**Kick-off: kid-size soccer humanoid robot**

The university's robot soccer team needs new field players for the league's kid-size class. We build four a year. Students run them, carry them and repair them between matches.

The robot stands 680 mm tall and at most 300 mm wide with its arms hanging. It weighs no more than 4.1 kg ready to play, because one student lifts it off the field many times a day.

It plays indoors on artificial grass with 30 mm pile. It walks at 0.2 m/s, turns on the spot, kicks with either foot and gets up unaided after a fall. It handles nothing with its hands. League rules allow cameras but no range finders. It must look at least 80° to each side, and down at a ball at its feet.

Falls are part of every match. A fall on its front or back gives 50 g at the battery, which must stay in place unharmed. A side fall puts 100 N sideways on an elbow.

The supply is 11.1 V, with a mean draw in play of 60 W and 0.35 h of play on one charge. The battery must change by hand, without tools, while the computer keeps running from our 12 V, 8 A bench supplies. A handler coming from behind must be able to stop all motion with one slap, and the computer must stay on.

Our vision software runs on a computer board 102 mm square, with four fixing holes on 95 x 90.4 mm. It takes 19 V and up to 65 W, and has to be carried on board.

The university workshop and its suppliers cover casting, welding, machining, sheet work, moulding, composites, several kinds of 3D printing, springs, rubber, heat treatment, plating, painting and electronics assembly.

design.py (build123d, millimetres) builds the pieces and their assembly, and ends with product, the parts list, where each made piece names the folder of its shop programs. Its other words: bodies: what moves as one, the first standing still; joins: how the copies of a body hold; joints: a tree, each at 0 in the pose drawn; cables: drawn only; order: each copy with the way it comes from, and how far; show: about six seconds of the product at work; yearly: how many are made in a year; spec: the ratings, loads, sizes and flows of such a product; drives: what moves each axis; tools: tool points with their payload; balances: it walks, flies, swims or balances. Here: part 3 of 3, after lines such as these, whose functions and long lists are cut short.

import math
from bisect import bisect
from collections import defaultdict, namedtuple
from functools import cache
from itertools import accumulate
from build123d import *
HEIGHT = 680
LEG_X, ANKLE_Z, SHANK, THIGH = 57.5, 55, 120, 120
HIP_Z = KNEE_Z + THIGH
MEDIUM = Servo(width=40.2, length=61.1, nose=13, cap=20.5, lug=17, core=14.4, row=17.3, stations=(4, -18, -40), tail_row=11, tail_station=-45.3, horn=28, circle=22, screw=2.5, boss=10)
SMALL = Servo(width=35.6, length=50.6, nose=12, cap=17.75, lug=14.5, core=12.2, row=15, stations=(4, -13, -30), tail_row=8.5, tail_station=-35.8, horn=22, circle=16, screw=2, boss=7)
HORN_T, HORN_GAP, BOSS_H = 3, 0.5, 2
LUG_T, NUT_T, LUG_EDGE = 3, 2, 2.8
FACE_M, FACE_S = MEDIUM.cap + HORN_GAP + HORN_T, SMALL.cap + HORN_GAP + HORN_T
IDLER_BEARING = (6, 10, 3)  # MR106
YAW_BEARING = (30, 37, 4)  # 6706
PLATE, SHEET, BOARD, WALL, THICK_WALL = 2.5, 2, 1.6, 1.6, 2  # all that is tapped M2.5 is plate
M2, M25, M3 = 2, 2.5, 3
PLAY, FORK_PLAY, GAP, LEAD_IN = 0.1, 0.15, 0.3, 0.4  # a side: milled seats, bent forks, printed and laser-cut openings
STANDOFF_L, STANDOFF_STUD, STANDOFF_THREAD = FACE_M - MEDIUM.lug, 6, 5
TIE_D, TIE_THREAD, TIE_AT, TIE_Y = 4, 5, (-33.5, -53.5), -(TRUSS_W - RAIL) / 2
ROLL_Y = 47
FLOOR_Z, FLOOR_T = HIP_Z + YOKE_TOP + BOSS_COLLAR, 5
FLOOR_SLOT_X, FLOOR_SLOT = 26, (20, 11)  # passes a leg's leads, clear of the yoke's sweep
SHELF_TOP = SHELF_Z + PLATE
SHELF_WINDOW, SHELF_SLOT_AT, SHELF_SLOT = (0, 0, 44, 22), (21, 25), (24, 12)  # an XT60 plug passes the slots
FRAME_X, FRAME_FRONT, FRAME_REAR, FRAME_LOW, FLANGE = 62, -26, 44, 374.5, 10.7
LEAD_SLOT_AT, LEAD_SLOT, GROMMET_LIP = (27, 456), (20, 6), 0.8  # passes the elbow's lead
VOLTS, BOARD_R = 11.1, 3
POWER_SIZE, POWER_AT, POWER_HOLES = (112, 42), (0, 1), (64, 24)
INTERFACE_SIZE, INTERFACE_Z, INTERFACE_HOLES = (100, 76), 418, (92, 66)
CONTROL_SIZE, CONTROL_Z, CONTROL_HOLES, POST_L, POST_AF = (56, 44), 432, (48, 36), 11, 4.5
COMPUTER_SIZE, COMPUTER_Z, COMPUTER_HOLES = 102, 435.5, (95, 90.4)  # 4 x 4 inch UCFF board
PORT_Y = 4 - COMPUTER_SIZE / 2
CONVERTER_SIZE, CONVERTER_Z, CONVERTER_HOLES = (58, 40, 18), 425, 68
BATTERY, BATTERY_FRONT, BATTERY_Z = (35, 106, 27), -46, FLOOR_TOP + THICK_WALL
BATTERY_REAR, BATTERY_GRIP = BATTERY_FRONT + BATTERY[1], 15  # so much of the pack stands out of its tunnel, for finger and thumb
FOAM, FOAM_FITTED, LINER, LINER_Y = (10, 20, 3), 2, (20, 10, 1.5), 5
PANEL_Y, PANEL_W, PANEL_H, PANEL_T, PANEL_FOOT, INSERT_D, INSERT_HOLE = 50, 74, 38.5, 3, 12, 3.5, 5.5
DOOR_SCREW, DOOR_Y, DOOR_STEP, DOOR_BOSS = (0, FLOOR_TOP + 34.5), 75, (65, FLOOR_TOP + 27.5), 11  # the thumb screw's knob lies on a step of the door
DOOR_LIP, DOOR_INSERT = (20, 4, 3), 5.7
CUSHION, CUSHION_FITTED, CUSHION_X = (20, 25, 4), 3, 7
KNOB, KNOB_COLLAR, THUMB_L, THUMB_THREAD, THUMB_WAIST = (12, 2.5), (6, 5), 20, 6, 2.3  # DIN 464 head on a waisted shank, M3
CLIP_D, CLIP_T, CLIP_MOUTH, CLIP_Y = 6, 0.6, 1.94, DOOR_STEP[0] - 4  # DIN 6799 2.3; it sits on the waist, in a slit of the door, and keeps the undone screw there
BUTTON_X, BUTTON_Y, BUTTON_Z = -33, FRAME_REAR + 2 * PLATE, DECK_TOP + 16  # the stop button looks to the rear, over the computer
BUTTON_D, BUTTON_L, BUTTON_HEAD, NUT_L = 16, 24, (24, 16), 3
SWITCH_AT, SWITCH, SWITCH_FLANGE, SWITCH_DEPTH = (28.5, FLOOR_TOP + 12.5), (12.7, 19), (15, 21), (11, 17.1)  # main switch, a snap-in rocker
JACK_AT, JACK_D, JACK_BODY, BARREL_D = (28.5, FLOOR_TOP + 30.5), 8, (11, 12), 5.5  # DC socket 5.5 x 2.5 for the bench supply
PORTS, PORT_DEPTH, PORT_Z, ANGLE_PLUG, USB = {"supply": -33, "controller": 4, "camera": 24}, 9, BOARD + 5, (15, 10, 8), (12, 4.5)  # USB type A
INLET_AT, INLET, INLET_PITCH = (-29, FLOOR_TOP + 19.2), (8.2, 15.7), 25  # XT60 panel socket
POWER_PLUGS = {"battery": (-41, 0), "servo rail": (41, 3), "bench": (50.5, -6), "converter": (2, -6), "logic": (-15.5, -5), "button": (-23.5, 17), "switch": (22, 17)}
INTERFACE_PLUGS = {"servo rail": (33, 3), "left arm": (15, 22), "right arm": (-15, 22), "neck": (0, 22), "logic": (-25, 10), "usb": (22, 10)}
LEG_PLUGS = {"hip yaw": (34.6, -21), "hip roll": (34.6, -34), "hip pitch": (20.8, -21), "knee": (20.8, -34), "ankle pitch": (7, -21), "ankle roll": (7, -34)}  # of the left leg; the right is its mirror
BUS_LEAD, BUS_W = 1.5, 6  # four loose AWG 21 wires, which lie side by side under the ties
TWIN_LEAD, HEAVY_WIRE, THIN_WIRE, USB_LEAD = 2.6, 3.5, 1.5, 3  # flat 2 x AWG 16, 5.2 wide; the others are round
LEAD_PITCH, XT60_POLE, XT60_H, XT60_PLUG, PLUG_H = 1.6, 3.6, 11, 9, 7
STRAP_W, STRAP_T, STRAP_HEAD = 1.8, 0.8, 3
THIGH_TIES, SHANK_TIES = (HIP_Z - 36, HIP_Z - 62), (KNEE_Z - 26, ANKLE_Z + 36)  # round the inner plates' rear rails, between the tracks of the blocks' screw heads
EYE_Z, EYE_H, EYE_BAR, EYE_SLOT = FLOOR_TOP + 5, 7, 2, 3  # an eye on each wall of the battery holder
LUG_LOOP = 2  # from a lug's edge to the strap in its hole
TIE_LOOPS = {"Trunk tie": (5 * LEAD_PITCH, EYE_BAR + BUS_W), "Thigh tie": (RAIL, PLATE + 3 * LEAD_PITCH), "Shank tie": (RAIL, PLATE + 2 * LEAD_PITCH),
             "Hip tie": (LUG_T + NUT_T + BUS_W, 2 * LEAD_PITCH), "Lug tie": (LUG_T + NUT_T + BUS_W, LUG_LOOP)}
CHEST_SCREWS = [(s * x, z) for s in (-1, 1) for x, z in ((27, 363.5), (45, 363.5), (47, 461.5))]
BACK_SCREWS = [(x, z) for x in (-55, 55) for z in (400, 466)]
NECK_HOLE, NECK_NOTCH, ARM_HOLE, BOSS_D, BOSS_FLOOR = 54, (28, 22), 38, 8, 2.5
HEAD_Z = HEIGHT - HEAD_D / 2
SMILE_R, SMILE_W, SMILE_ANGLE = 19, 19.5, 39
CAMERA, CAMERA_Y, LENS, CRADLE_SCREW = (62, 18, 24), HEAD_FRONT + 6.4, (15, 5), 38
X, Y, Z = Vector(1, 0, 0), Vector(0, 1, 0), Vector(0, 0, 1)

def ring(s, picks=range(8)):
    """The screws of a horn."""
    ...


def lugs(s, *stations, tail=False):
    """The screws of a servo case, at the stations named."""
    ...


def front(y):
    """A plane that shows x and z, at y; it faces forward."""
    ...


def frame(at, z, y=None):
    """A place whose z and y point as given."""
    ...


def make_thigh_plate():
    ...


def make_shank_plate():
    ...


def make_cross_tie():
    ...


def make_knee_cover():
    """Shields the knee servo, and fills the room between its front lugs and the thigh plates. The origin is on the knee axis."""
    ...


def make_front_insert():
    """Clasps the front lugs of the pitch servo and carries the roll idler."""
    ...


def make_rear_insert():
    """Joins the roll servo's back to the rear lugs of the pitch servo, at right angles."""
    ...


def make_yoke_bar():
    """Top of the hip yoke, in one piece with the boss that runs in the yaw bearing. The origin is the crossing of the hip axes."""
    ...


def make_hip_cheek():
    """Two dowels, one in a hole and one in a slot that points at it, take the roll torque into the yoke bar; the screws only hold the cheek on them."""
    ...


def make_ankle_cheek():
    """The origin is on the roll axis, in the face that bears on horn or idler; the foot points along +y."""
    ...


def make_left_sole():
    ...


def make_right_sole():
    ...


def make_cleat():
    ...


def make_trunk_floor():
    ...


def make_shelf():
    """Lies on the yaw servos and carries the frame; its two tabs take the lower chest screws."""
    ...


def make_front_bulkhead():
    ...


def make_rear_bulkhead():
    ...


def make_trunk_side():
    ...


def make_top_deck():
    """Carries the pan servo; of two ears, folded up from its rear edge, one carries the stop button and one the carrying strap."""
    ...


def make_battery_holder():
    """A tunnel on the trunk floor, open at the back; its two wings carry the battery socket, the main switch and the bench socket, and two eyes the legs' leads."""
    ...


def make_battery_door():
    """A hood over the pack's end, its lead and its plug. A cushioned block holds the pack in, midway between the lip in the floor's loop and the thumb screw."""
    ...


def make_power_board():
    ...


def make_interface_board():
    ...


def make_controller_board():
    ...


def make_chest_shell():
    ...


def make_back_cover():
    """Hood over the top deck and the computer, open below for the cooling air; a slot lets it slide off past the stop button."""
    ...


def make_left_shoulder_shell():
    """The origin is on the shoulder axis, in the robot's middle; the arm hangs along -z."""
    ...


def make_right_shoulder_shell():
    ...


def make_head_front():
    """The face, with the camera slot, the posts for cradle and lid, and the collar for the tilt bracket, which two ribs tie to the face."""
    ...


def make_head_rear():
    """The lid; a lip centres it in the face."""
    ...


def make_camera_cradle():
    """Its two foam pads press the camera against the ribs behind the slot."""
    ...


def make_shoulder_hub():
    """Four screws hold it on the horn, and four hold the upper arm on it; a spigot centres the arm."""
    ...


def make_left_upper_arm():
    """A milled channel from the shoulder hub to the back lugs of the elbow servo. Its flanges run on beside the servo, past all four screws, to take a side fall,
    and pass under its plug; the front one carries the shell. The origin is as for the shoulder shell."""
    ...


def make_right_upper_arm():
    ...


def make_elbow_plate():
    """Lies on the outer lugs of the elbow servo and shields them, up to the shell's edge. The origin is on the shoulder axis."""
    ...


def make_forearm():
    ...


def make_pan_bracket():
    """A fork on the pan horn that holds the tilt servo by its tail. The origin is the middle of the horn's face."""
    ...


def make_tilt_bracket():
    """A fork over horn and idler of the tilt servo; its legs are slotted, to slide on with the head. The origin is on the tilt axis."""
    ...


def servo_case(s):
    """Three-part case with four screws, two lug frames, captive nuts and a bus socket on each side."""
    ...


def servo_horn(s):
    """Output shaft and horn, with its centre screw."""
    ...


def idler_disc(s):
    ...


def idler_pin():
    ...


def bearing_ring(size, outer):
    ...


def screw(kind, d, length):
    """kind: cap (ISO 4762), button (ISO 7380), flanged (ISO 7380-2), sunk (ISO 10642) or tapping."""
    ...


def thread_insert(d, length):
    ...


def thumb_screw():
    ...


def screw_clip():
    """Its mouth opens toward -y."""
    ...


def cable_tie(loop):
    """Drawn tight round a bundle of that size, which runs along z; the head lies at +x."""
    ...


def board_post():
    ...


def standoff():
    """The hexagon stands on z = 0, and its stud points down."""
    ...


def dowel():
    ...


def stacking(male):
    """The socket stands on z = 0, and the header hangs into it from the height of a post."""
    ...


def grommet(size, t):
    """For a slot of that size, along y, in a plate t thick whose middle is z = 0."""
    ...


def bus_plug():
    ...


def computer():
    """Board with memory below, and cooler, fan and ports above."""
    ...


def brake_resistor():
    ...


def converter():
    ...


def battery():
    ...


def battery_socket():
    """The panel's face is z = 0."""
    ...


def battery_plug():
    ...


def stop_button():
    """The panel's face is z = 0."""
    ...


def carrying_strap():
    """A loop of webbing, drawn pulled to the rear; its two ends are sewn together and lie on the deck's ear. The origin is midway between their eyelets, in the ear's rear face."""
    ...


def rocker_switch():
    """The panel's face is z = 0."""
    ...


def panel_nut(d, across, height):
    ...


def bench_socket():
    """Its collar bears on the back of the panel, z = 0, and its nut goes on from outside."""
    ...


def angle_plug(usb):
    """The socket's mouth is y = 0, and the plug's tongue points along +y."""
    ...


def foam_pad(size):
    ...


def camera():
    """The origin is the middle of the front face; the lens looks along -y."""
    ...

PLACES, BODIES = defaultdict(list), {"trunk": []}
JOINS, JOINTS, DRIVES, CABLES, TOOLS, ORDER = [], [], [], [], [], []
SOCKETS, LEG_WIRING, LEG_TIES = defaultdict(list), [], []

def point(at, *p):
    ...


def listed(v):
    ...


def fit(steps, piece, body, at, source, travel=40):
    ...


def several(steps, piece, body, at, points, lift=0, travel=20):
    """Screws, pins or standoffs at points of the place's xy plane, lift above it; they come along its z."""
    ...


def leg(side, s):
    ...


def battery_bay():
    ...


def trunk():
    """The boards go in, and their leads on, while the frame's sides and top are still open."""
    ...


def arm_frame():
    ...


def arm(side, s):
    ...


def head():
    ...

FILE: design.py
def covers():
    fit(ORDER, "Chest shell", "trunk", Pos(), -Y, 80)
    several(ORDER, "Screw M2.5x5", "trunk", front(FRAME_FRONT - BOSS_FLOOR).location, CHEST_SCREWS, travel=50)
    fit(ORDER, "Back cover", "trunk", Pos(), Y, 90)
    several(ORDER, "Screw M2.5x5", "trunk", frame((0, FRAME_REAR + BOSS_FLOOR, 0), Y), BACK_SCREWS, travel=50)
    fit(ORDER, "Battery", "trunk", Pos(0, BATTERY_FRONT + BATTERY[1] / 2, BATTERY_Z), Y, 120)
    JOINS.append([fit(ORDER, "Battery plug", "trunk", frame((INLET_AT[0], PANEL_Y, INLET_AT[1]), Y), Y), "Battery socket-1", "press"])  # held by its spring contacts
    group, cushion = [], frame((CUSHION_X, BATTERY_REAR + CUSHION_FITTED, BATTERY_Z + BATTERY[2] / 2), -Y)
    JOINS.append([fit(group, "Battery door", "trunk", Pos(), Y), fit(group, "Foam cushion", "trunk", cushion, -Y), "glue"])
    ORDER.extend([{"group": "door", "steps": group}, {"put": ["@door"], "path": [[0, 0, DOOR_LIP[2] + GAP], [0, 40, 0]]}])  # in from behind, then down into the floor's loop
    several(ORDER, "Thumb screw", "trunk", frame((0, DOOR_STEP[0], 0), Y), [DOOR_SCREW], travel=30)
    fit(ORDER, "Screw clip", "trunk", frame((DOOR_SCREW[0], CLIP_Y, DOOR_SCREW[1]), Y), Z, 8)


# ---------------------------------------------------------------- cables
# Battery rail, 11.1 V: pack, XT60 socket, power board, on AWG 14 silicone wire. The pack holds its own protection and balancing board, with its thermistor.
# Servo rail, 11.1 V, 30 A blade fuse: four transistors on the power board, which the stop button or the main switch opens, then XT60 plugs to the interface board.
#   It takes 4 A in play, and is laid out for 27 A, which is every servo at half its stall current. All 18 stalled at once take 55 A, which the fuse passes for about a second.
#   While the rail is dead, a fifth transistor lays the 0.22 ohm brake resistor across it. Its gate is fed from pack or bench supply, ahead of the main switch, and it opens before the four close.
#   Left and right leg bus, RS-485: each of the twelve MX-64 has a lead and a 2.6 A polyfuse of its own, so that no plug carries more than one servo.
#   A plug bears 3 A steadily. A servo takes 1.1 A in walking, 2 A on one leg, and 3.9 A at stall, for the seconds until its overload cut-out acts.
#   Upper bus, RS-485: three leads, each with a 2.6 A polyfuse and two MX-28 of 1.3 A at stall: left shoulder and elbow; right shoulder and elbow; neck pan and tilt.
#   Each servo holds its own motor driver and encoder. There are no holding brakes.
# Main rail, 11.1 V, 7 A at most: from the pack through a 10 A fuse and the main switch's transistor, or from the bench socket (12 V, 8 A supply) through a 10 A fuse; each has an ideal diode.
#   The bench inlet blocks a reversed 12 V supply, and the rail works from up to 20 V, so the computer's own adaptor does no harm there.
#   Computer rail, 19 V, 3.4 A at most: step-up/down converter, computer with its fan. The camera hangs on the computer's USB.
#   Logic rail, 0.3 A, 1.1 A polyfuse: interface board (5 V), controller board (3.3 V) with gyroscope and accelerometer.
#   A third wire in the logic lead brings the pack's voltage, taken ahead of the ideal diodes; the controller sounds a buzzer under 10.2 V, with or without the bench supply.


def cable(d, start, route, end, finish="black rubber", straight=(0, 0)):
    """start and end: (body, point, the way that the lead leaves its socket); straight: the length of each end inside its plug.
    route: (x, y, z) on the trunk, (body, x, y, z), or (body, point, way) where a tie or an opening sets its way."""
    stops = [("trunk", Vector(p), None) if not isinstance(p[0], str) else p if len(p) == 3 else (p[0], Vector(p[1:]), None) for p in route]
    first, last = ([p + out * k for k in sorted({0, length})] for (_, p, out), length in zip((start, end), straight))
    line = [first[-1], *(p for _, p, _ in stops), last[-1]]
    middle = [[body, listed(p), listed(held or ((p - a).normalized() + (b - p).normalized()).normalized())] for (body, p, held), a, b in zip(stops, line, line[2:])]
    CABLES.append({"d": d, "finish": finish, "through": [*([start[0], listed(p), listed(start[2])] for p in first), *middle, *([end[0], listed(p), listed(-end[2])] for p in last[::-1])]})


def plug(joint, toward=None):
    return next(socket for socket in SOCKETS[joint] if not toward or socket[2].dot(toward) > 0.5)


def power_plug(name, dx=0, dy=0, height=PLUG_H):
    x, y = POWER_PLUGS[name]
    return "trunk", Vector(POWER_AT[0] + x + dx, POWER_AT[1] + y + dy, SHELF_TOP + STANDOFF_L + BOARD + height), Z


def interface_plug(name, dz=0, height=PLUG_H):
    x, z = INTERFACE_PLUGS[name]
    return "trunk", Vector(x, FRAME_FRONT - STANDOFF_L + height, INTERFACE_Z + z + dz), Y


def port(name, out):
    w, h, d = ANGLE_PLUG
    return "trunk", Vector(-PORTS[name] + out.X * w / 2, FRAME_REAR + STANDOFF_L + PORT_Z + out.Y * d / 2, COMPUTER_Z + PORT_Y - h + 3), out


def leg_leads(side, s):
    """Six leads go down behind the chest shell, and five on through the floor; they are tied on every link that they pass but the yoke. Two loop back to the hip block.
    Three loop forward to the thigh and lie on the outside of the inner plates, and two of them cross knee and ankle over the axes. Both pitch leads pass the servos' noses and run inside the front inserts,
    because the tails of hip and ankle block land on each other when the robot folds."""
    yoke, hip, thigh, shank, ankle = (f"{side} {link}" for link in ("hip yoke", "hip block", "thigh", "shank", "ankle block"))
    on = lambda body, *points: [(body, s * (LEG_X + u), y, z) for u, y, z in points]
    tied = lambda body, along, *points: [(body, Vector(s * (LEG_X + u), y, z), along) for u, y, z in points]
    lug, nut = MEDIUM.width / 2 - LUG_LOOP + LEAD_PITCH / 2, MEDIUM.lug - LUG_T - NUT_T - BUS_W / 2
    first, near, far = MEDIUM.stations
    for layer, joint in enumerate(("ankle roll", "ankle pitch", "knee", "hip pitch", "hip roll", "hip yaw")):
        (x, z), k = LEG_PLUGS[joint], (layer - 2) * LEAD_PITCH
        rail = k - FACE_M - PLATE - LEAD_PITCH / 2
        start = "trunk", Vector(s * x, FRAME_FRONT - STANDOFF_L - BOARD - PLUG_H, INTERFACE_Z + z), -Y
        down = [(s * (x + 0.25 * (33 - x)), 0.6 * k - 49.5, INTERFACE_Z + z - 5.5), (s * 35, k - 44.5, 367), (s * 35, k - 39, 356 + k / 2), (s * 32, k / 2 - 26, 349.5 + k)]
        slot = [(s * 27.5, k - 8, 346.5 + k)] + tied("trunk", -Z, *[(FLOOR_SLOT_X - LEG_X, k, z) for z in (EYE_Z + STRAP_W, FLOOR_Z)])
        behind = slot + on(yoke, (-33, k + 2, 310), (-32 - k, 19, 293)) + on(hip, (-29 - k, 42, 301), (-27 - k, 58, 306), (-23 - k, 63, 293)) + tied(hip, -Z, (LEAD_PITCH - k - lug, ROLL_Y + nut, HIP_Z + near))
        beside = slot + on(yoke, (-33, k - 8, 314), (k - 36, -33, 302)) + on(hip, (k - 37, -31, 286), (k - 35, -12, 284)) + on(thigh, (k - 32, 6, 278))
        beside += tied(thigh, -Z, *[(rail, -TIE_Y, z) for z in THIGH_TIES])
        below = beside + on(thigh, (k - 30, 7, 212), (k - 30.5, 0, 185)) + on(shank, (k - 30.5, 4, 167)) + tied(shank, -Z, *[(rail + LEAD_PITCH, -TIE_Y, z) for z in SHANK_TIES])
        route = {"hip yaw": on("trunk", (-20, -8, 357), (-18.5, 20, 358), (-17.5, 42, 358), (-8, 50, 358), (12, 50, 358), (23, 43, 359), (24, 33, 360)),
                 "hip roll": behind + on(hip, (-23, 52, 269), (-23, 44, 266)),
                 "hip pitch": behind + on(hip, (-18.5, 49, 270), (-17, 42, 277), (-17.5, 49, 287)) + tied(hip, Z, (-lug, ROLL_Y + nut, HIP_Z + first)) + on(hip, (-15, 53, 308))
                 + tied(hip, -Y, (-6, 37, 309.5), (2, -10, 309.5)) + tied(hip, -Z, (5, -17.5, 302), (nut, -lug, HIP_Z + far)) + on(hip, (3, -21, 249), (-4, -24, 253), (-6.5, -23, 262)),
                 "knee": beside + on(thigh, (-28.5, 17, 226), (-22, 23, 223), (-12, 25, 218), (-7, 23, 208)),
                 "ankle pitch": below + on(shank, (-32, 4, 70)) + on(ankle, (-34, 0, 50), (-29, -2, 36), (-14, -8, 34), (0, -15, 35)) + tied(ankle, Z, (6, -17.5, 45), (nut, -lug, ANKLE_Z - far))
                 + on(ankle, (3, -21, 101), (-4, -24, 97), (-6.5, -23, 88)),
                 "ankle roll": below + on(shank, (-33.5, 7, 71)) + on(ankle, (-34, 12, 53), (-29, 30, 47), (-22, 50, 55)) + tied(ankle, Z, (-lug, ROLL_Y + nut, ANKLE_Z - near)) + on(ankle, (-21, 53, 81), (-21.5, 44, 84))}[joint]
        cable(BUS_LEAD, start, down + route, plug(f"{side} {joint}"))


def arm_leads(side, s):
    across = lambda *points: [(s * x, y, z) for x, y, z in points]
    cable(BUS_LEAD, interface_plug(f"{side} arm"), across((19, -20, 441), (33, -19, 447), (39, -17, 450)), plug(f"{side} shoulder pitch", -Y))
    hung = [(f"{side} upper arm", *point(arm_frame(), s * x, y, z)) for x, y, z in ((76, 55, -37), (73, 50, -64), (77, 32, -75), (96, 24, -73))]
    cable(BUS_LEAD, plug(f"{side} shoulder pitch", Y), across((47, 25, 452), (57, *LEAD_SLOT_AT), (70, 28, 456), (79, 37, 460), (73, 56, 465)) + hung, plug(f"{side} elbow"))

def leads():
    for side, s in (("left", 1), ("right", -1)):
        leg_leads(side, s)
        arm_leads(side, s)
    cable(BUS_LEAD, interface_plug("neck"), [(-4, -12, 441), (-18, 6, 448), (-23, 17, 459)], plug("neck pan", -X))
    cable(BUS_LEAD, plug("neck pan", X), [(23, 22, 469), (26, 24, 484), (21, 28, 493), (8, 31, 498), (4, 35, 503), (2, 40, 517), ("neck", -2, 36, 523), ("neck", -5, 29, 523)], plug("neck tilt"))
    lens = ("head", Vector(0, CAMERA_Y + CAMERA[1], HEAD_Z - SMILE_R), Y)
    cable(USB_LEAD, lens, [("head", 0, 2, 597), ("head", 0, 14, 588), ("head", 0, 42, 581), ("neck", 0, 60, 560), ("neck", -1, 47, 539), (-3, 35, 521), (-3, 33, 507), (-3, 39, 497), (-4, 51, 492), (-12, 59, 483),
                           (-33, 58, 478), (-43, 56, 463), (-43, 56, 390)], port("camera", -X))
    cable(USB_LEAD, interface_plug("usb"), [(22, -12, 425), (12, 8, 408), (0, 26, 396), (-4, 43, 385)], port("controller", -Y))
    low = CONVERTER_Z - CONVERTER_SIZE[1] / 2
    cable(TWIN_LEAD, ("trunk", Vector(18, 35, low), -Z), [(20, 35, 396), (29, 42, 386)], port("supply", -Y))
    cable(TWIN_LEAD, power_plug("converter"), [(-1.5, 0.5, 398), (-9.5, 14, 397), (-16, 28.5, 395.5)], ("trunk", Vector(-18, 35, low), -Z))
    cable(THIN_WIRE, power_plug("logic"), [(-18, -6, 410), (-23, -14, 426)], interface_plug("logic"))
    jack = Vector(JACK_AT[0], PANEL_Y - PANEL_T - JACK_BODY[1], JACK_AT[1])
    cable(TWIN_LEAD, ("trunk", jack, -Y), [(28.5, 28.5, 362.5), (27.5, 25, 369.5), (30.5, 26, 384), (43, 23, 398), (52, 11, 404), (52, -1, 399)], power_plug("bench"))
    for k, finish in ((1, "red rubber"), (-1, "black rubber")):
        x, z, pole = INLET_AT[0], INLET_AT[1] - XT60_POLE * k, XT60_POLE * k
        cable(HEAVY_WIRE, ("trunk", Vector(x + 22, BATTERY_REAR, z), Y), [(x + 18.8, 67.8, z), (x + 11, 71, z), (x + 3.2, 67.8, z)], ("trunk", Vector(x, BATTERY_REAR, z), Y), finish)
        rise = ([(-28, 26, 348.5), (-26.5, 21, 359), (-26, 22.5, 372), (-30, 24.5, 382), (-30.5, 27, 403), (-37, 14, 413)] if k > 0 else
                [(-29, 28.5, 355), (-29.5, 24, 362.5), (-29.5, 26, 374.5), (-29, 30.5, 384), (-33, 30.5, 402), (-38, 13.5, 418.5)])
        cable(HEAVY_WIRE, ("trunk", Vector(x, PANEL_Y - 14, z), -Y), rise, power_plug("battery", dy=pole, height=XT60_H), finish, (0, XT60_PLUG))
        cable(HEAVY_WIRE, power_plug("servo rail", dy=pole, height=XT60_H), [], interface_plug("servo rail", pole, XT60_H), finish, (XT60_PLUG, XT60_PLUG))
        button = Vector(BUTTON_X + 2 * k, BUTTON_Y - BUTTON_L, BUTTON_Z)
        cable(THIN_WIRE, ("trunk", button, -Y), [("trunk", Vector(BUTTON_X + 1.5 * k, 18, 496), -Z), (-33.5 + k, 24, 485), (-34 + k, 27, 470), (-34 + k, 26, 440), (-30 + k, 19, 415)], power_plug("button", dx=k), finish)
        switch = Vector(SWITCH_AT[0], PANEL_Y - SWITCH_DEPTH[1], SWITCH_AT[1] + 2.5 * k)
        cable(THIN_WIRE, ("trunk", switch, -Y), [(24, 24 + k, 351), (21 + k, 26, 368), (21 + k, 30.5, 388), (21.5 + k, 23.5, 395)], power_plug("switch", dx=k), finish)


fit(ORDER, "Trunk floor", "trunk", Pos(0, 0, FLOOR_Z), Z)
battery_bay()
leg("left", 1)
leg("right", -1)
trunk()
head()
arm("left", 1)
arm("right", -1)
covers()
leads()

if __name__ == "__main__":
    def copies(name, shape):
        return [at * shape for at in PLACES[name]]

    assembly = Compound(children=[
        *copies("Trunk floor", make_trunk_floor()),  # Trunk floor
        *copies("Shelf", make_shelf()),  # Shelf
        *copies("Front bulkhead", make_front_bulkhead()),  # Front bulkhead
        *copies("Rear bulkhead", make_rear_bulkhead()),  # Rear bulkhead
        *copies("Trunk side", make_trunk_side()),  # Trunk side
        *copies("Top deck", make_top_deck()),  # Top deck
        *copies("Chest shell", make_chest_shell()),  # Chest shell
        *copies("Back cover", make_back_cover()),  # Back cover
        *copies("Battery holder", make_battery_holder()),  # Battery holder
        *copies("Battery door", make_battery_door()),  # Battery door
        *copies("Power board", make_power_board()),  # Power board
        *copies("Interface board", make_interface_board()),  # Interface board
        *copies("Controller board", make_controller_board()),  # Controller board
        *copies("Yoke bar", make_yoke_bar()),  # Yoke bar
        *copies("Hip cheek", make_hip_cheek()),  # Hip cheek
        *copies("Front insert", make_front_insert()),  # Front insert
        *copies("Rear insert", make_rear_insert()),  # Rear insert
        *copies("Thigh plate", make_thigh_plate()),  # Thigh plate
        *copies("Knee cover", make_knee_cover()),  # Knee cover
        *copies("Shank plate", make_shank_plate()),  # Shank plate
        *copies("Cross-tie", make_cross_tie()),  # Cross-tie
        *copies("Ankle cheek", make_ankle_cheek()),  # Ankle cheek
        *copies("Left sole", make_left_sole()),  # Left sole
        *copies("Right sole", make_right_sole()),  # Right sole
        *copies("Cleat", make_cleat()),  # Cleat
        *copies("Shoulder hub", make_shoulder_hub()),  # Shoulder hub
        *copies("Left upper arm", make_left_upper_arm()),  # Left upper arm
        *copies("Right upper arm", make_right_upper_arm()),  # Right upper arm
        *copies("Left shoulder shell", make_left_shoulder_shell()),  # Left shoulder shell
        *copies("Right shoulder shell", make_right_shoulder_shell()),  # Right shoulder shell
        *copies("Elbow plate", make_elbow_plate()),  # Elbow plate
        *copies("Forearm", make_forearm()),  # Forearm
        *copies("Pan bracket", make_pan_bracket()),  # Pan bracket
        *copies("Tilt bracket", make_tilt_bracket()),  # Tilt bracket
        *copies("Head front", make_head_front()),  # Head front
        *copies("Head rear", make_head_rear()),  # Head rear
        *copies("Camera cradle", make_camera_cradle()),  # Camera cradle
        *copies("Leg servo", servo_case(MEDIUM)),  # Leg servo
        *copies("Leg horn", servo_horn(MEDIUM)),  # Leg horn
        *copies("Small servo", servo_case(SMALL)),  # Small servo
        *copies("Small horn", servo_horn(SMALL)),  # Small horn
        *copies("Leg idler", idler_disc(MEDIUM)),  # Leg idler
        *copies("Neck idler", idler_disc(SMALL)),  # Neck idler
        *copies("Idler pin", idler_pin()),  # Idler pin
        *copies("Idler bearing inner", bearing_ring(IDLER_BEARING, False)),  # Idler bearing inner
        *copies("Idler bearing outer", bearing_ring(IDLER_BEARING, True)),  # Idler bearing outer
        *copies("Yaw bearing inner", bearing_ring(YAW_BEARING, False)),  # Yaw bearing inner
        *copies("Yaw bearing outer", bearing_ring(YAW_BEARING, True)),  # Yaw bearing outer
        *copies("Bus plug", bus_plug()),  # Bus plug
        *copies("Stacking socket", stacking(False)),  # Stacking socket
        *copies("Stacking header", stacking(True)),  # Stacking header
        *copies("Side grommet", grommet(LEAD_SLOT, SHEET)),  # Side grommet
        *copies("Shelf grommet", grommet(SHELF_SLOT, PLATE)),  # Shelf grommet
        *copies("Floor grommet", grommet(FLOOR_SLOT, FLOOR_T)),  # Floor grommet
        *copies("Computer", computer()),  # Computer
        *copies("Brake resistor", brake_resistor()),  # Brake resistor
        *copies("Converter", converter()),  # Converter
        *copies("Battery", battery()),  # Battery
        *copies("Battery socket", battery_socket()),  # Battery socket
        *copies("Battery plug", battery_plug()),  # Battery plug
        *copies("Carrying strap", carrying_strap()),  # Carrying strap
        *copies("Stop button", stop_button()),  # Stop button
        *copies("Button nut", panel_nut(BUTTON_D, 19, NUT_L)),  # Button nut
        *copies("Main switch", rocker_switch()),  # Main switch
        *copies("Bench socket", bench_socket()),  # Bench socket
        *copies("Socket nut", panel_nut(JACK_D, 10, 2)),  # Socket nut
        *copies("USB plug", angle_plug(True)),  # USB plug
        *copies("Supply plug", angle_plug(False)),  # Supply plug
        *copies("Foam pad", foam_pad(FOAM)),  # Foam pad
        *copies("Foam liner", foam_pad(LINER)),  # Foam liner
        *copies("Foam cushion", foam_pad(CUSHION)),  # Foam cushion
        *copies("Camera", camera()),  # Camera
        *copies("Board post", board_post()),  # Board post
        *copies("Standoff", standoff()),  # Standoff
        *copies("Dowel", dowel()),  # Dowel
        *copies("Thread insert", thread_insert(M25, 4)),  # Thread insert
        *copies("Door insert", thread_insert(M3, DOOR_INSERT)),  # Door insert
        *copies("Thumb screw", thumb_screw()),  # Thumb screw
        *copies("Screw clip", screw_clip()),  # Screw clip
        *copies("Trunk tie", cable_tie(TIE_LOOPS["Trunk tie"])),  # Trunk tie
        *copies("Hip tie", cable_tie(TIE_LOOPS["Hip tie"])),  # Hip tie
        *copies("Thigh tie", cable_tie(TIE_LOOPS["Thigh tie"])),  # Thigh tie
        *copies("Shank tie", cable_tie(TIE_LOOPS["Shank tie"])),  # Shank tie
        *copies("Lug tie", cable_tie(TIE_LOOPS["Lug tie"])),  # Lug tie
        *copies("Idler screw", screw("flanged", M3, 8)),  # Idler screw
        *copies("Screw M2x5", screw("cap", M2, 5)),  # Screw M2x5
        *copies("Screw M2x6", screw("cap", M2, 6)),  # Screw M2x6
        *copies("Screw M2.5x5", screw("button", M25, 5)),  # Screw M2.5x5
        *copies("Screw M2.5x6", screw("button", M25, 6)),  # Screw M2.5x6
        *copies("Screw M2.5x8", screw("button", M25, 8)),  # Screw M2.5x8
        *copies("Screw M2.5x10", screw("cap", M25, 10)),  # Screw M2.5x10
        *copies("Screw M2.5x12", screw("cap", M25, 12)),  # Screw M2.5x12
        *copies("Screw M2.5x16", screw("cap", M25, 16)),  # Screw M2.5x16
        *copies("Screw M3x10", screw("sunk", M3, 10)),  # Screw M3x10
        *copies("Tapping screw", screw("tapping", 2.9, 9.5)),  # Tapping screw
    ])


# ---------------------------------------------------------------- the product

def tapped(points, d, top, bottom):
    pitch = {M2: 0.4, M25: 0.45, M3: 0.5}[d]
    return [{"male": False, "d": d, "pitch": pitch, "from": listed((x, y, top)), "to": listed((x, y, bottom))} for x, y in points]


def case_threads(s):
    nuts, inner = lugs(s, 0, 1, 2, tail=True), s.lug - LUG_T - NUT_T
    return tapped(nuts, M25, inner + NUT_T, inner) + tapped(nuts, M25, -inner - NUT_T, -inner) + tapped([(0, 0)], M3, -s.cap, 7 - s.cap)


def made(material, finish, *names):
    return {name: {"folder": name.lower().replace(" ", "_").replace("-", "_"), "material": material, "finish": finish} for name in names}


def bought(name, finish, material, grams, threads=None):
    return {"bought": name, "finish": finish, "material": material, "grams": grams, **({"threads": threads} if threads else {})}


DARK, SHELL, BRIGHT, CASE = "#3a3b3d anodised aluminium", "#363638 paint", "aluminium", "#454547 plastic"
MX64 = "bus servo Dynamixel MX-64R, 12 V, 6 N m, 200:1 spur gears, magnetic absolute encoder"
MX28 = "bus servo Dynamixel MX-28R, 12 V, 2.5 N m, 193:1 spur gears, magnetic absolute encoder"

PIECES = {
    **made("aluminium 6061-T6", DARK, "Trunk side", "Yoke bar", "Hip cheek", "Front insert", "Rear insert", "Thigh plate", "Knee cover", "Shank plate", "Cross-tie", "Cleat", "Shoulder hub", "Elbow plate",
           "Left upper arm", "Right upper arm"),
    **made("aluminium 6061-T6", BRIGHT, "Trunk floor"),
    **made("aluminium 5052-H32", DARK, "Shelf", "Front bulkhead", "Rear bulkhead", "Ankle cheek", "Top deck"),
    **made("aluminium 5052-H32", BRIGHT, "Pan bracket", "Tilt bracket"),
    **made("aluminium 6061-T6", DARK, "Left sole", "Right sole"),
    **made("aluminium 7075-T6", DARK, "Forearm"),
    **made("PA12", SHELL, "Chest shell", "Back cover", "Left shoulder shell", "Right shoulder shell", "Head front", "Head rear"),
    **made("ABS", "black plastic", "Battery holder", "Battery door", "Camera cradle"),
    **made("FR4", "green", "Power board", "Interface board", "Controller board"),
    "Leg servo": bought(MX64, CASE, "PA6-GF30", 114, case_threads(MEDIUM)),
    "Leg horn": bought(MX64, BRIGHT, "aluminium 6061-T6", 12, tapped(ring(MEDIUM), M25, FACE_M, FACE_M - HORN_T)),
    "Small servo": bought(MX28, CASE, "PA6-GF30", 66, case_threads(SMALL)),
    "Small horn": bought(MX28, BRIGHT, "aluminium 6061-T6", 6, tapped(ring(SMALL), M2, FACE_S, FACE_S - HORN_T)),
    "Leg idler": bought("idler disc HN05-I101", DARK, "aluminium 6061-T6", 4, tapped(ring(MEDIUM), M25, HORN_T, 0)),
    "Neck idler": bought("idler disc HN07-I101", DARK, "aluminium 6061-T6", 2.3, tapped(ring(SMALL), M2, HORN_T, 0)),
    "Idler pin": bought("idler collar 6 mm", "steel", "stainless steel 304", 0.6),
    "Idler bearing inner": bought("ball bearing MR106ZZ 6x10x3", "steel", "bearing steel 100Cr6", 0.3),
    "Idler bearing outer": bought("ball bearing MR106ZZ 6x10x3", "steel", "bearing steel 100Cr6", 0.5),
    "Yaw bearing inner": bought("ball bearing 6706-2RS 30x37x4", "steel", "bearing steel 100Cr6", 3),
    "Yaw bearing outer": bought("ball bearing 6706-2RS 30x37x4", "steel", "bearing steel 100Cr6", 4),
    "Bus plug": bought("keyed bus plug Molex 50-37-5043, 4 pins", "#55555a plastic", "PA6", 0.5),
    "Stacking socket": bought("pin socket 2x8, 2.54 mm pitch", "black plastic", "brass C260", 1.2),
    "Stacking header": bought("pin header 2x8, 2.54 mm pitch", "black plastic", "brass C260", 0.9),
    "Side grommet": bought("oval rubber grommet 6 x 20 for a 2 mm panel", "black rubber", "rubber EPDM", 0.3),
    "Shelf grommet": bought("oval rubber grommet 12 x 24 for a 2.5 mm panel", "black rubber", "rubber EPDM", 0.4),
    "Floor grommet": bought("oval rubber grommet 11 x 20 for a 5 mm panel", "black rubber", "rubber EPDM", 0.5),
    "Computer": bought("mini PC board, dual core 2.4 GHz, 8 GB, 64 GB SSD, WLAN, with cooler and fan, 19 V", "#24402c plastic", "FR4", 260),
    "Brake resistor": bought("wire-wound resistor 0.22 ohm 5 W, 22 x 10 x 9", "#d8d8d0 plastic", "FR4", 5),
    "Converter": bought("step-up/down converter module 9-36 V to 19 V 65 W", "aluminium", "aluminium 6061-T6", 55),
    "Battery": bought("LiPo battery 3S 11.1 V 3.0 Ah 30C, with protection and balancing board and thermistor inside", "#20304c plastic", "PVC", 245),
    "Battery socket": bought("XT60 panel socket, 60 A", "#d8b020 plastic", "PA6", 6),
    "Battery plug": bought("XT60 plug, 60 A", "#d8b020 plastic", "PA6", 4),
    "Stop button": bought("mushroom stop button 16 mm, latching, break contact, 3 A", "#b02018 plastic", "stainless steel 304", 14, [{"male": True, "d": BUTTON_D, "pitch": 1, "from": [0, 0, 0], "to": [0, 0, -16]}]),
    "Button nut": bought("panel nut M16x1", "steel", "brass C360", 3, [{"male": False, "d": BUTTON_D, "pitch": 1, "from": [0, 0, 0], "to": [0, 0, NUT_L]}]),
    "Carrying strap": bought("sewn loop of polyamide webbing 15 x 1, 115 mm long, with two eyelets for M2.5", "black plastic", "PA6", 4),
    "Main switch": bought("SWITCH rocker", "black plastic", "PA6", 4),
    "Bench socket": bought("DC panel socket 5.5 x 2.5, M8x0.75, 10 A", "steel", "brass C360", 5, [{"male": True, "d": JACK_D, "pitch": 0.75, "from": [0, 0, 0], "to": [0, 0, PANEL_T + 3.5]}]),
    "Socket nut": bought("panel nut M8x0.75", "steel", "brass C360", 0.6, [{"male": False, "d": JACK_D, "pitch": 0.75, "from": [0, 0, 0], "to": [0, 0, 2]}]),
    "USB plug": bought("right-angle USB type A plug", "black plastic", "PVC", 3),
    "Supply plug": bought("right-angle DC plug 5.5 x 2.5, 5 A", "black plastic", "PVC", 3),
    "Foam pad": bought("self-adhesive foam pad 10 x 20 x 3", "black foam", "foam", 0.1),
    "Foam liner": bought("self-adhesive foam pad 20 x 10 x 1.5", "black foam", "foam", 0.05),
    "Foam cushion": bought("self-adhesive foam pad 20 x 25 x 4", "black foam", "foam", 0.4),
    "Camera": bought("USB webcam 1920 x 1080, autofocus, 5 V", "#1c1c1e plastic", "ABS", 45),
    "Board post": bought("hexagon standoff M2.5x11, tapped through", "brass", "brass C360", 1.1, tapped([(0, 0)], M25, 0, POST_L)),
    "Standoff": bought("hexagon standoff M2.5x7, male and female", "blackened steel", "free-cutting steel 11SMnPb30", 1,
                       tapped([(0, 0)], M25, STANDOFF_L, STANDOFF_L - STANDOFF_THREAD) + [{"male": True, "d": M25, "pitch": 0.45, "from": [0, 0, 0], "to": [0, 0, -STANDOFF_STUD]}]),
    "Dowel": {"bought": "ISO2338 2.5x8"},
    "Thread insert": {"bought": "INSERT M2.5x4"},
    "Door insert": {"bought": "INSERT M3x5.7"},
    "Thumb screw": bought("captive knurled thumb screw M3x20", "steel", "stainless steel 303", 4, [{"male": True, "d": M3, "pitch": 0.5, "from": [0, 0, THUMB_THREAD - THUMB_L], "to": [0, 0, -THUMB_L]}]),
    "Screw clip": {"bought": "DIN6799 2.3"},
    **{name: bought("nylon cable tie 1.8 x 71", "black plastic", "PA6", 0.1) for name in TIE_LOOPS},
    "Idler screw": bought("flanged button screw ISO 7380-2 M3x8", "steel", "bolt steel 23MnB4", 0.7, [{"male": True, "d": M3, "pitch": 0.5, "from": [0, 0, 0], "to": [0, 0, -8]}]),
    **{f"Screw {size}": {"bought": f"{standard} {size}", "finish": "blackened steel"}
       for standard, sizes in (("ISO4762", ("M2x5", "M2x6", "M2.5x10", "M2.5x12", "M2.5x16")), ("ISO7380", ("M2.5x5", "M2.5x6", "M2.5x8")), ("ISO10642", ("M3x10",))) for size in sizes},
    "Tapping screw": {"bought": "TAPPING 2.9x9.5"},
}


def pose(seconds, head=(0, 0), left=(0, 0, 0, 0), right=(0, 0, 0, 0), arms=(0, 0), elbows=0):
    """head: pan and tilt; each leg: hip yaw, hip roll, hip pitch and knee. The ankles keep the soles level."""
    move = {"neck pan": head[0], "neck tilt": head[1]}
    for side, (yaw, roll, pitch, knee), swing in zip(("left", "right"), (left, right), arms):
        angles = {"hip yaw": yaw, "hip roll": roll, "hip pitch": pitch, "knee": knee, "ankle pitch": knee - pitch if knee > 20 else 0, "ankle roll": -roll, "shoulder pitch": swing, "elbow": elbows}
        move.update({f"{side} {joint}": angle for joint, angle in angles.items()})
    return {"move": move, "seconds": seconds}


SHOW = [pose(0.6, head=(60, 15)), pose(0.8, head=(-60, 25)),
        pose(0.6, (-15, 35), left=(0, 0, 42, 70), arms=(-15, 40), elbows=20), pose(0.4, (-10, 40), arms=(10, 10), elbows=20),
        pose(0.6, (0, 45), right=(20, 12, 42, 70), arms=(40, -15), elbows=20), pose(0.4, (0, 45), elbows=20),
        pose(0.6, (10, 50), left=(20, 12, 36, 65), arms=(-20, 20), elbows=10), pose(0.4, (0, 50)),
        pose(0.5, (-10, 50), right=(0, 0, 20, 75), arms=(-25, 30), elbows=30), pose(0.5, (-5, 20), right=(0, 0, 62, 22), arms=(60, -35), elbows=40),
        pose(0.5, (0, 0), right=(0, 0, 32, 60), arms=(80, 40), elbows=40), pose(0.8, (0, -15), arms=(160, 160), elbows=-20), pose(1)]

product = {
    "name": "Kid-size soccer humanoid robot",
    "yearly": 4,
    "pieces": PIECES,
    "bodies": BODIES,
    "joins": JOINS,
    "joints": JOINTS,
    # Walking at 0.2 m/s asks 1.35 to 1.55 N m rms of hip roll and knee, and standing on one leg 2.9: over their rating, at half their peak. So the robot walks for half
    # of its playing time at most (1.1 N m rms), and stands straight-legged between; the controller reads each servo's temperature, and rests it at 70 degrees C.
    "drives": DRIVES,
    "tools": TOOLS,
    "balances": True,
    "cables": CABLES,
    "order": ORDER,
    "show": SHOW,
    "spec": {"size": [None, None, HEIGHT], "grams": 4100, "volts": VOLTS, "watts": 60, "run_hours": 0.35},
}
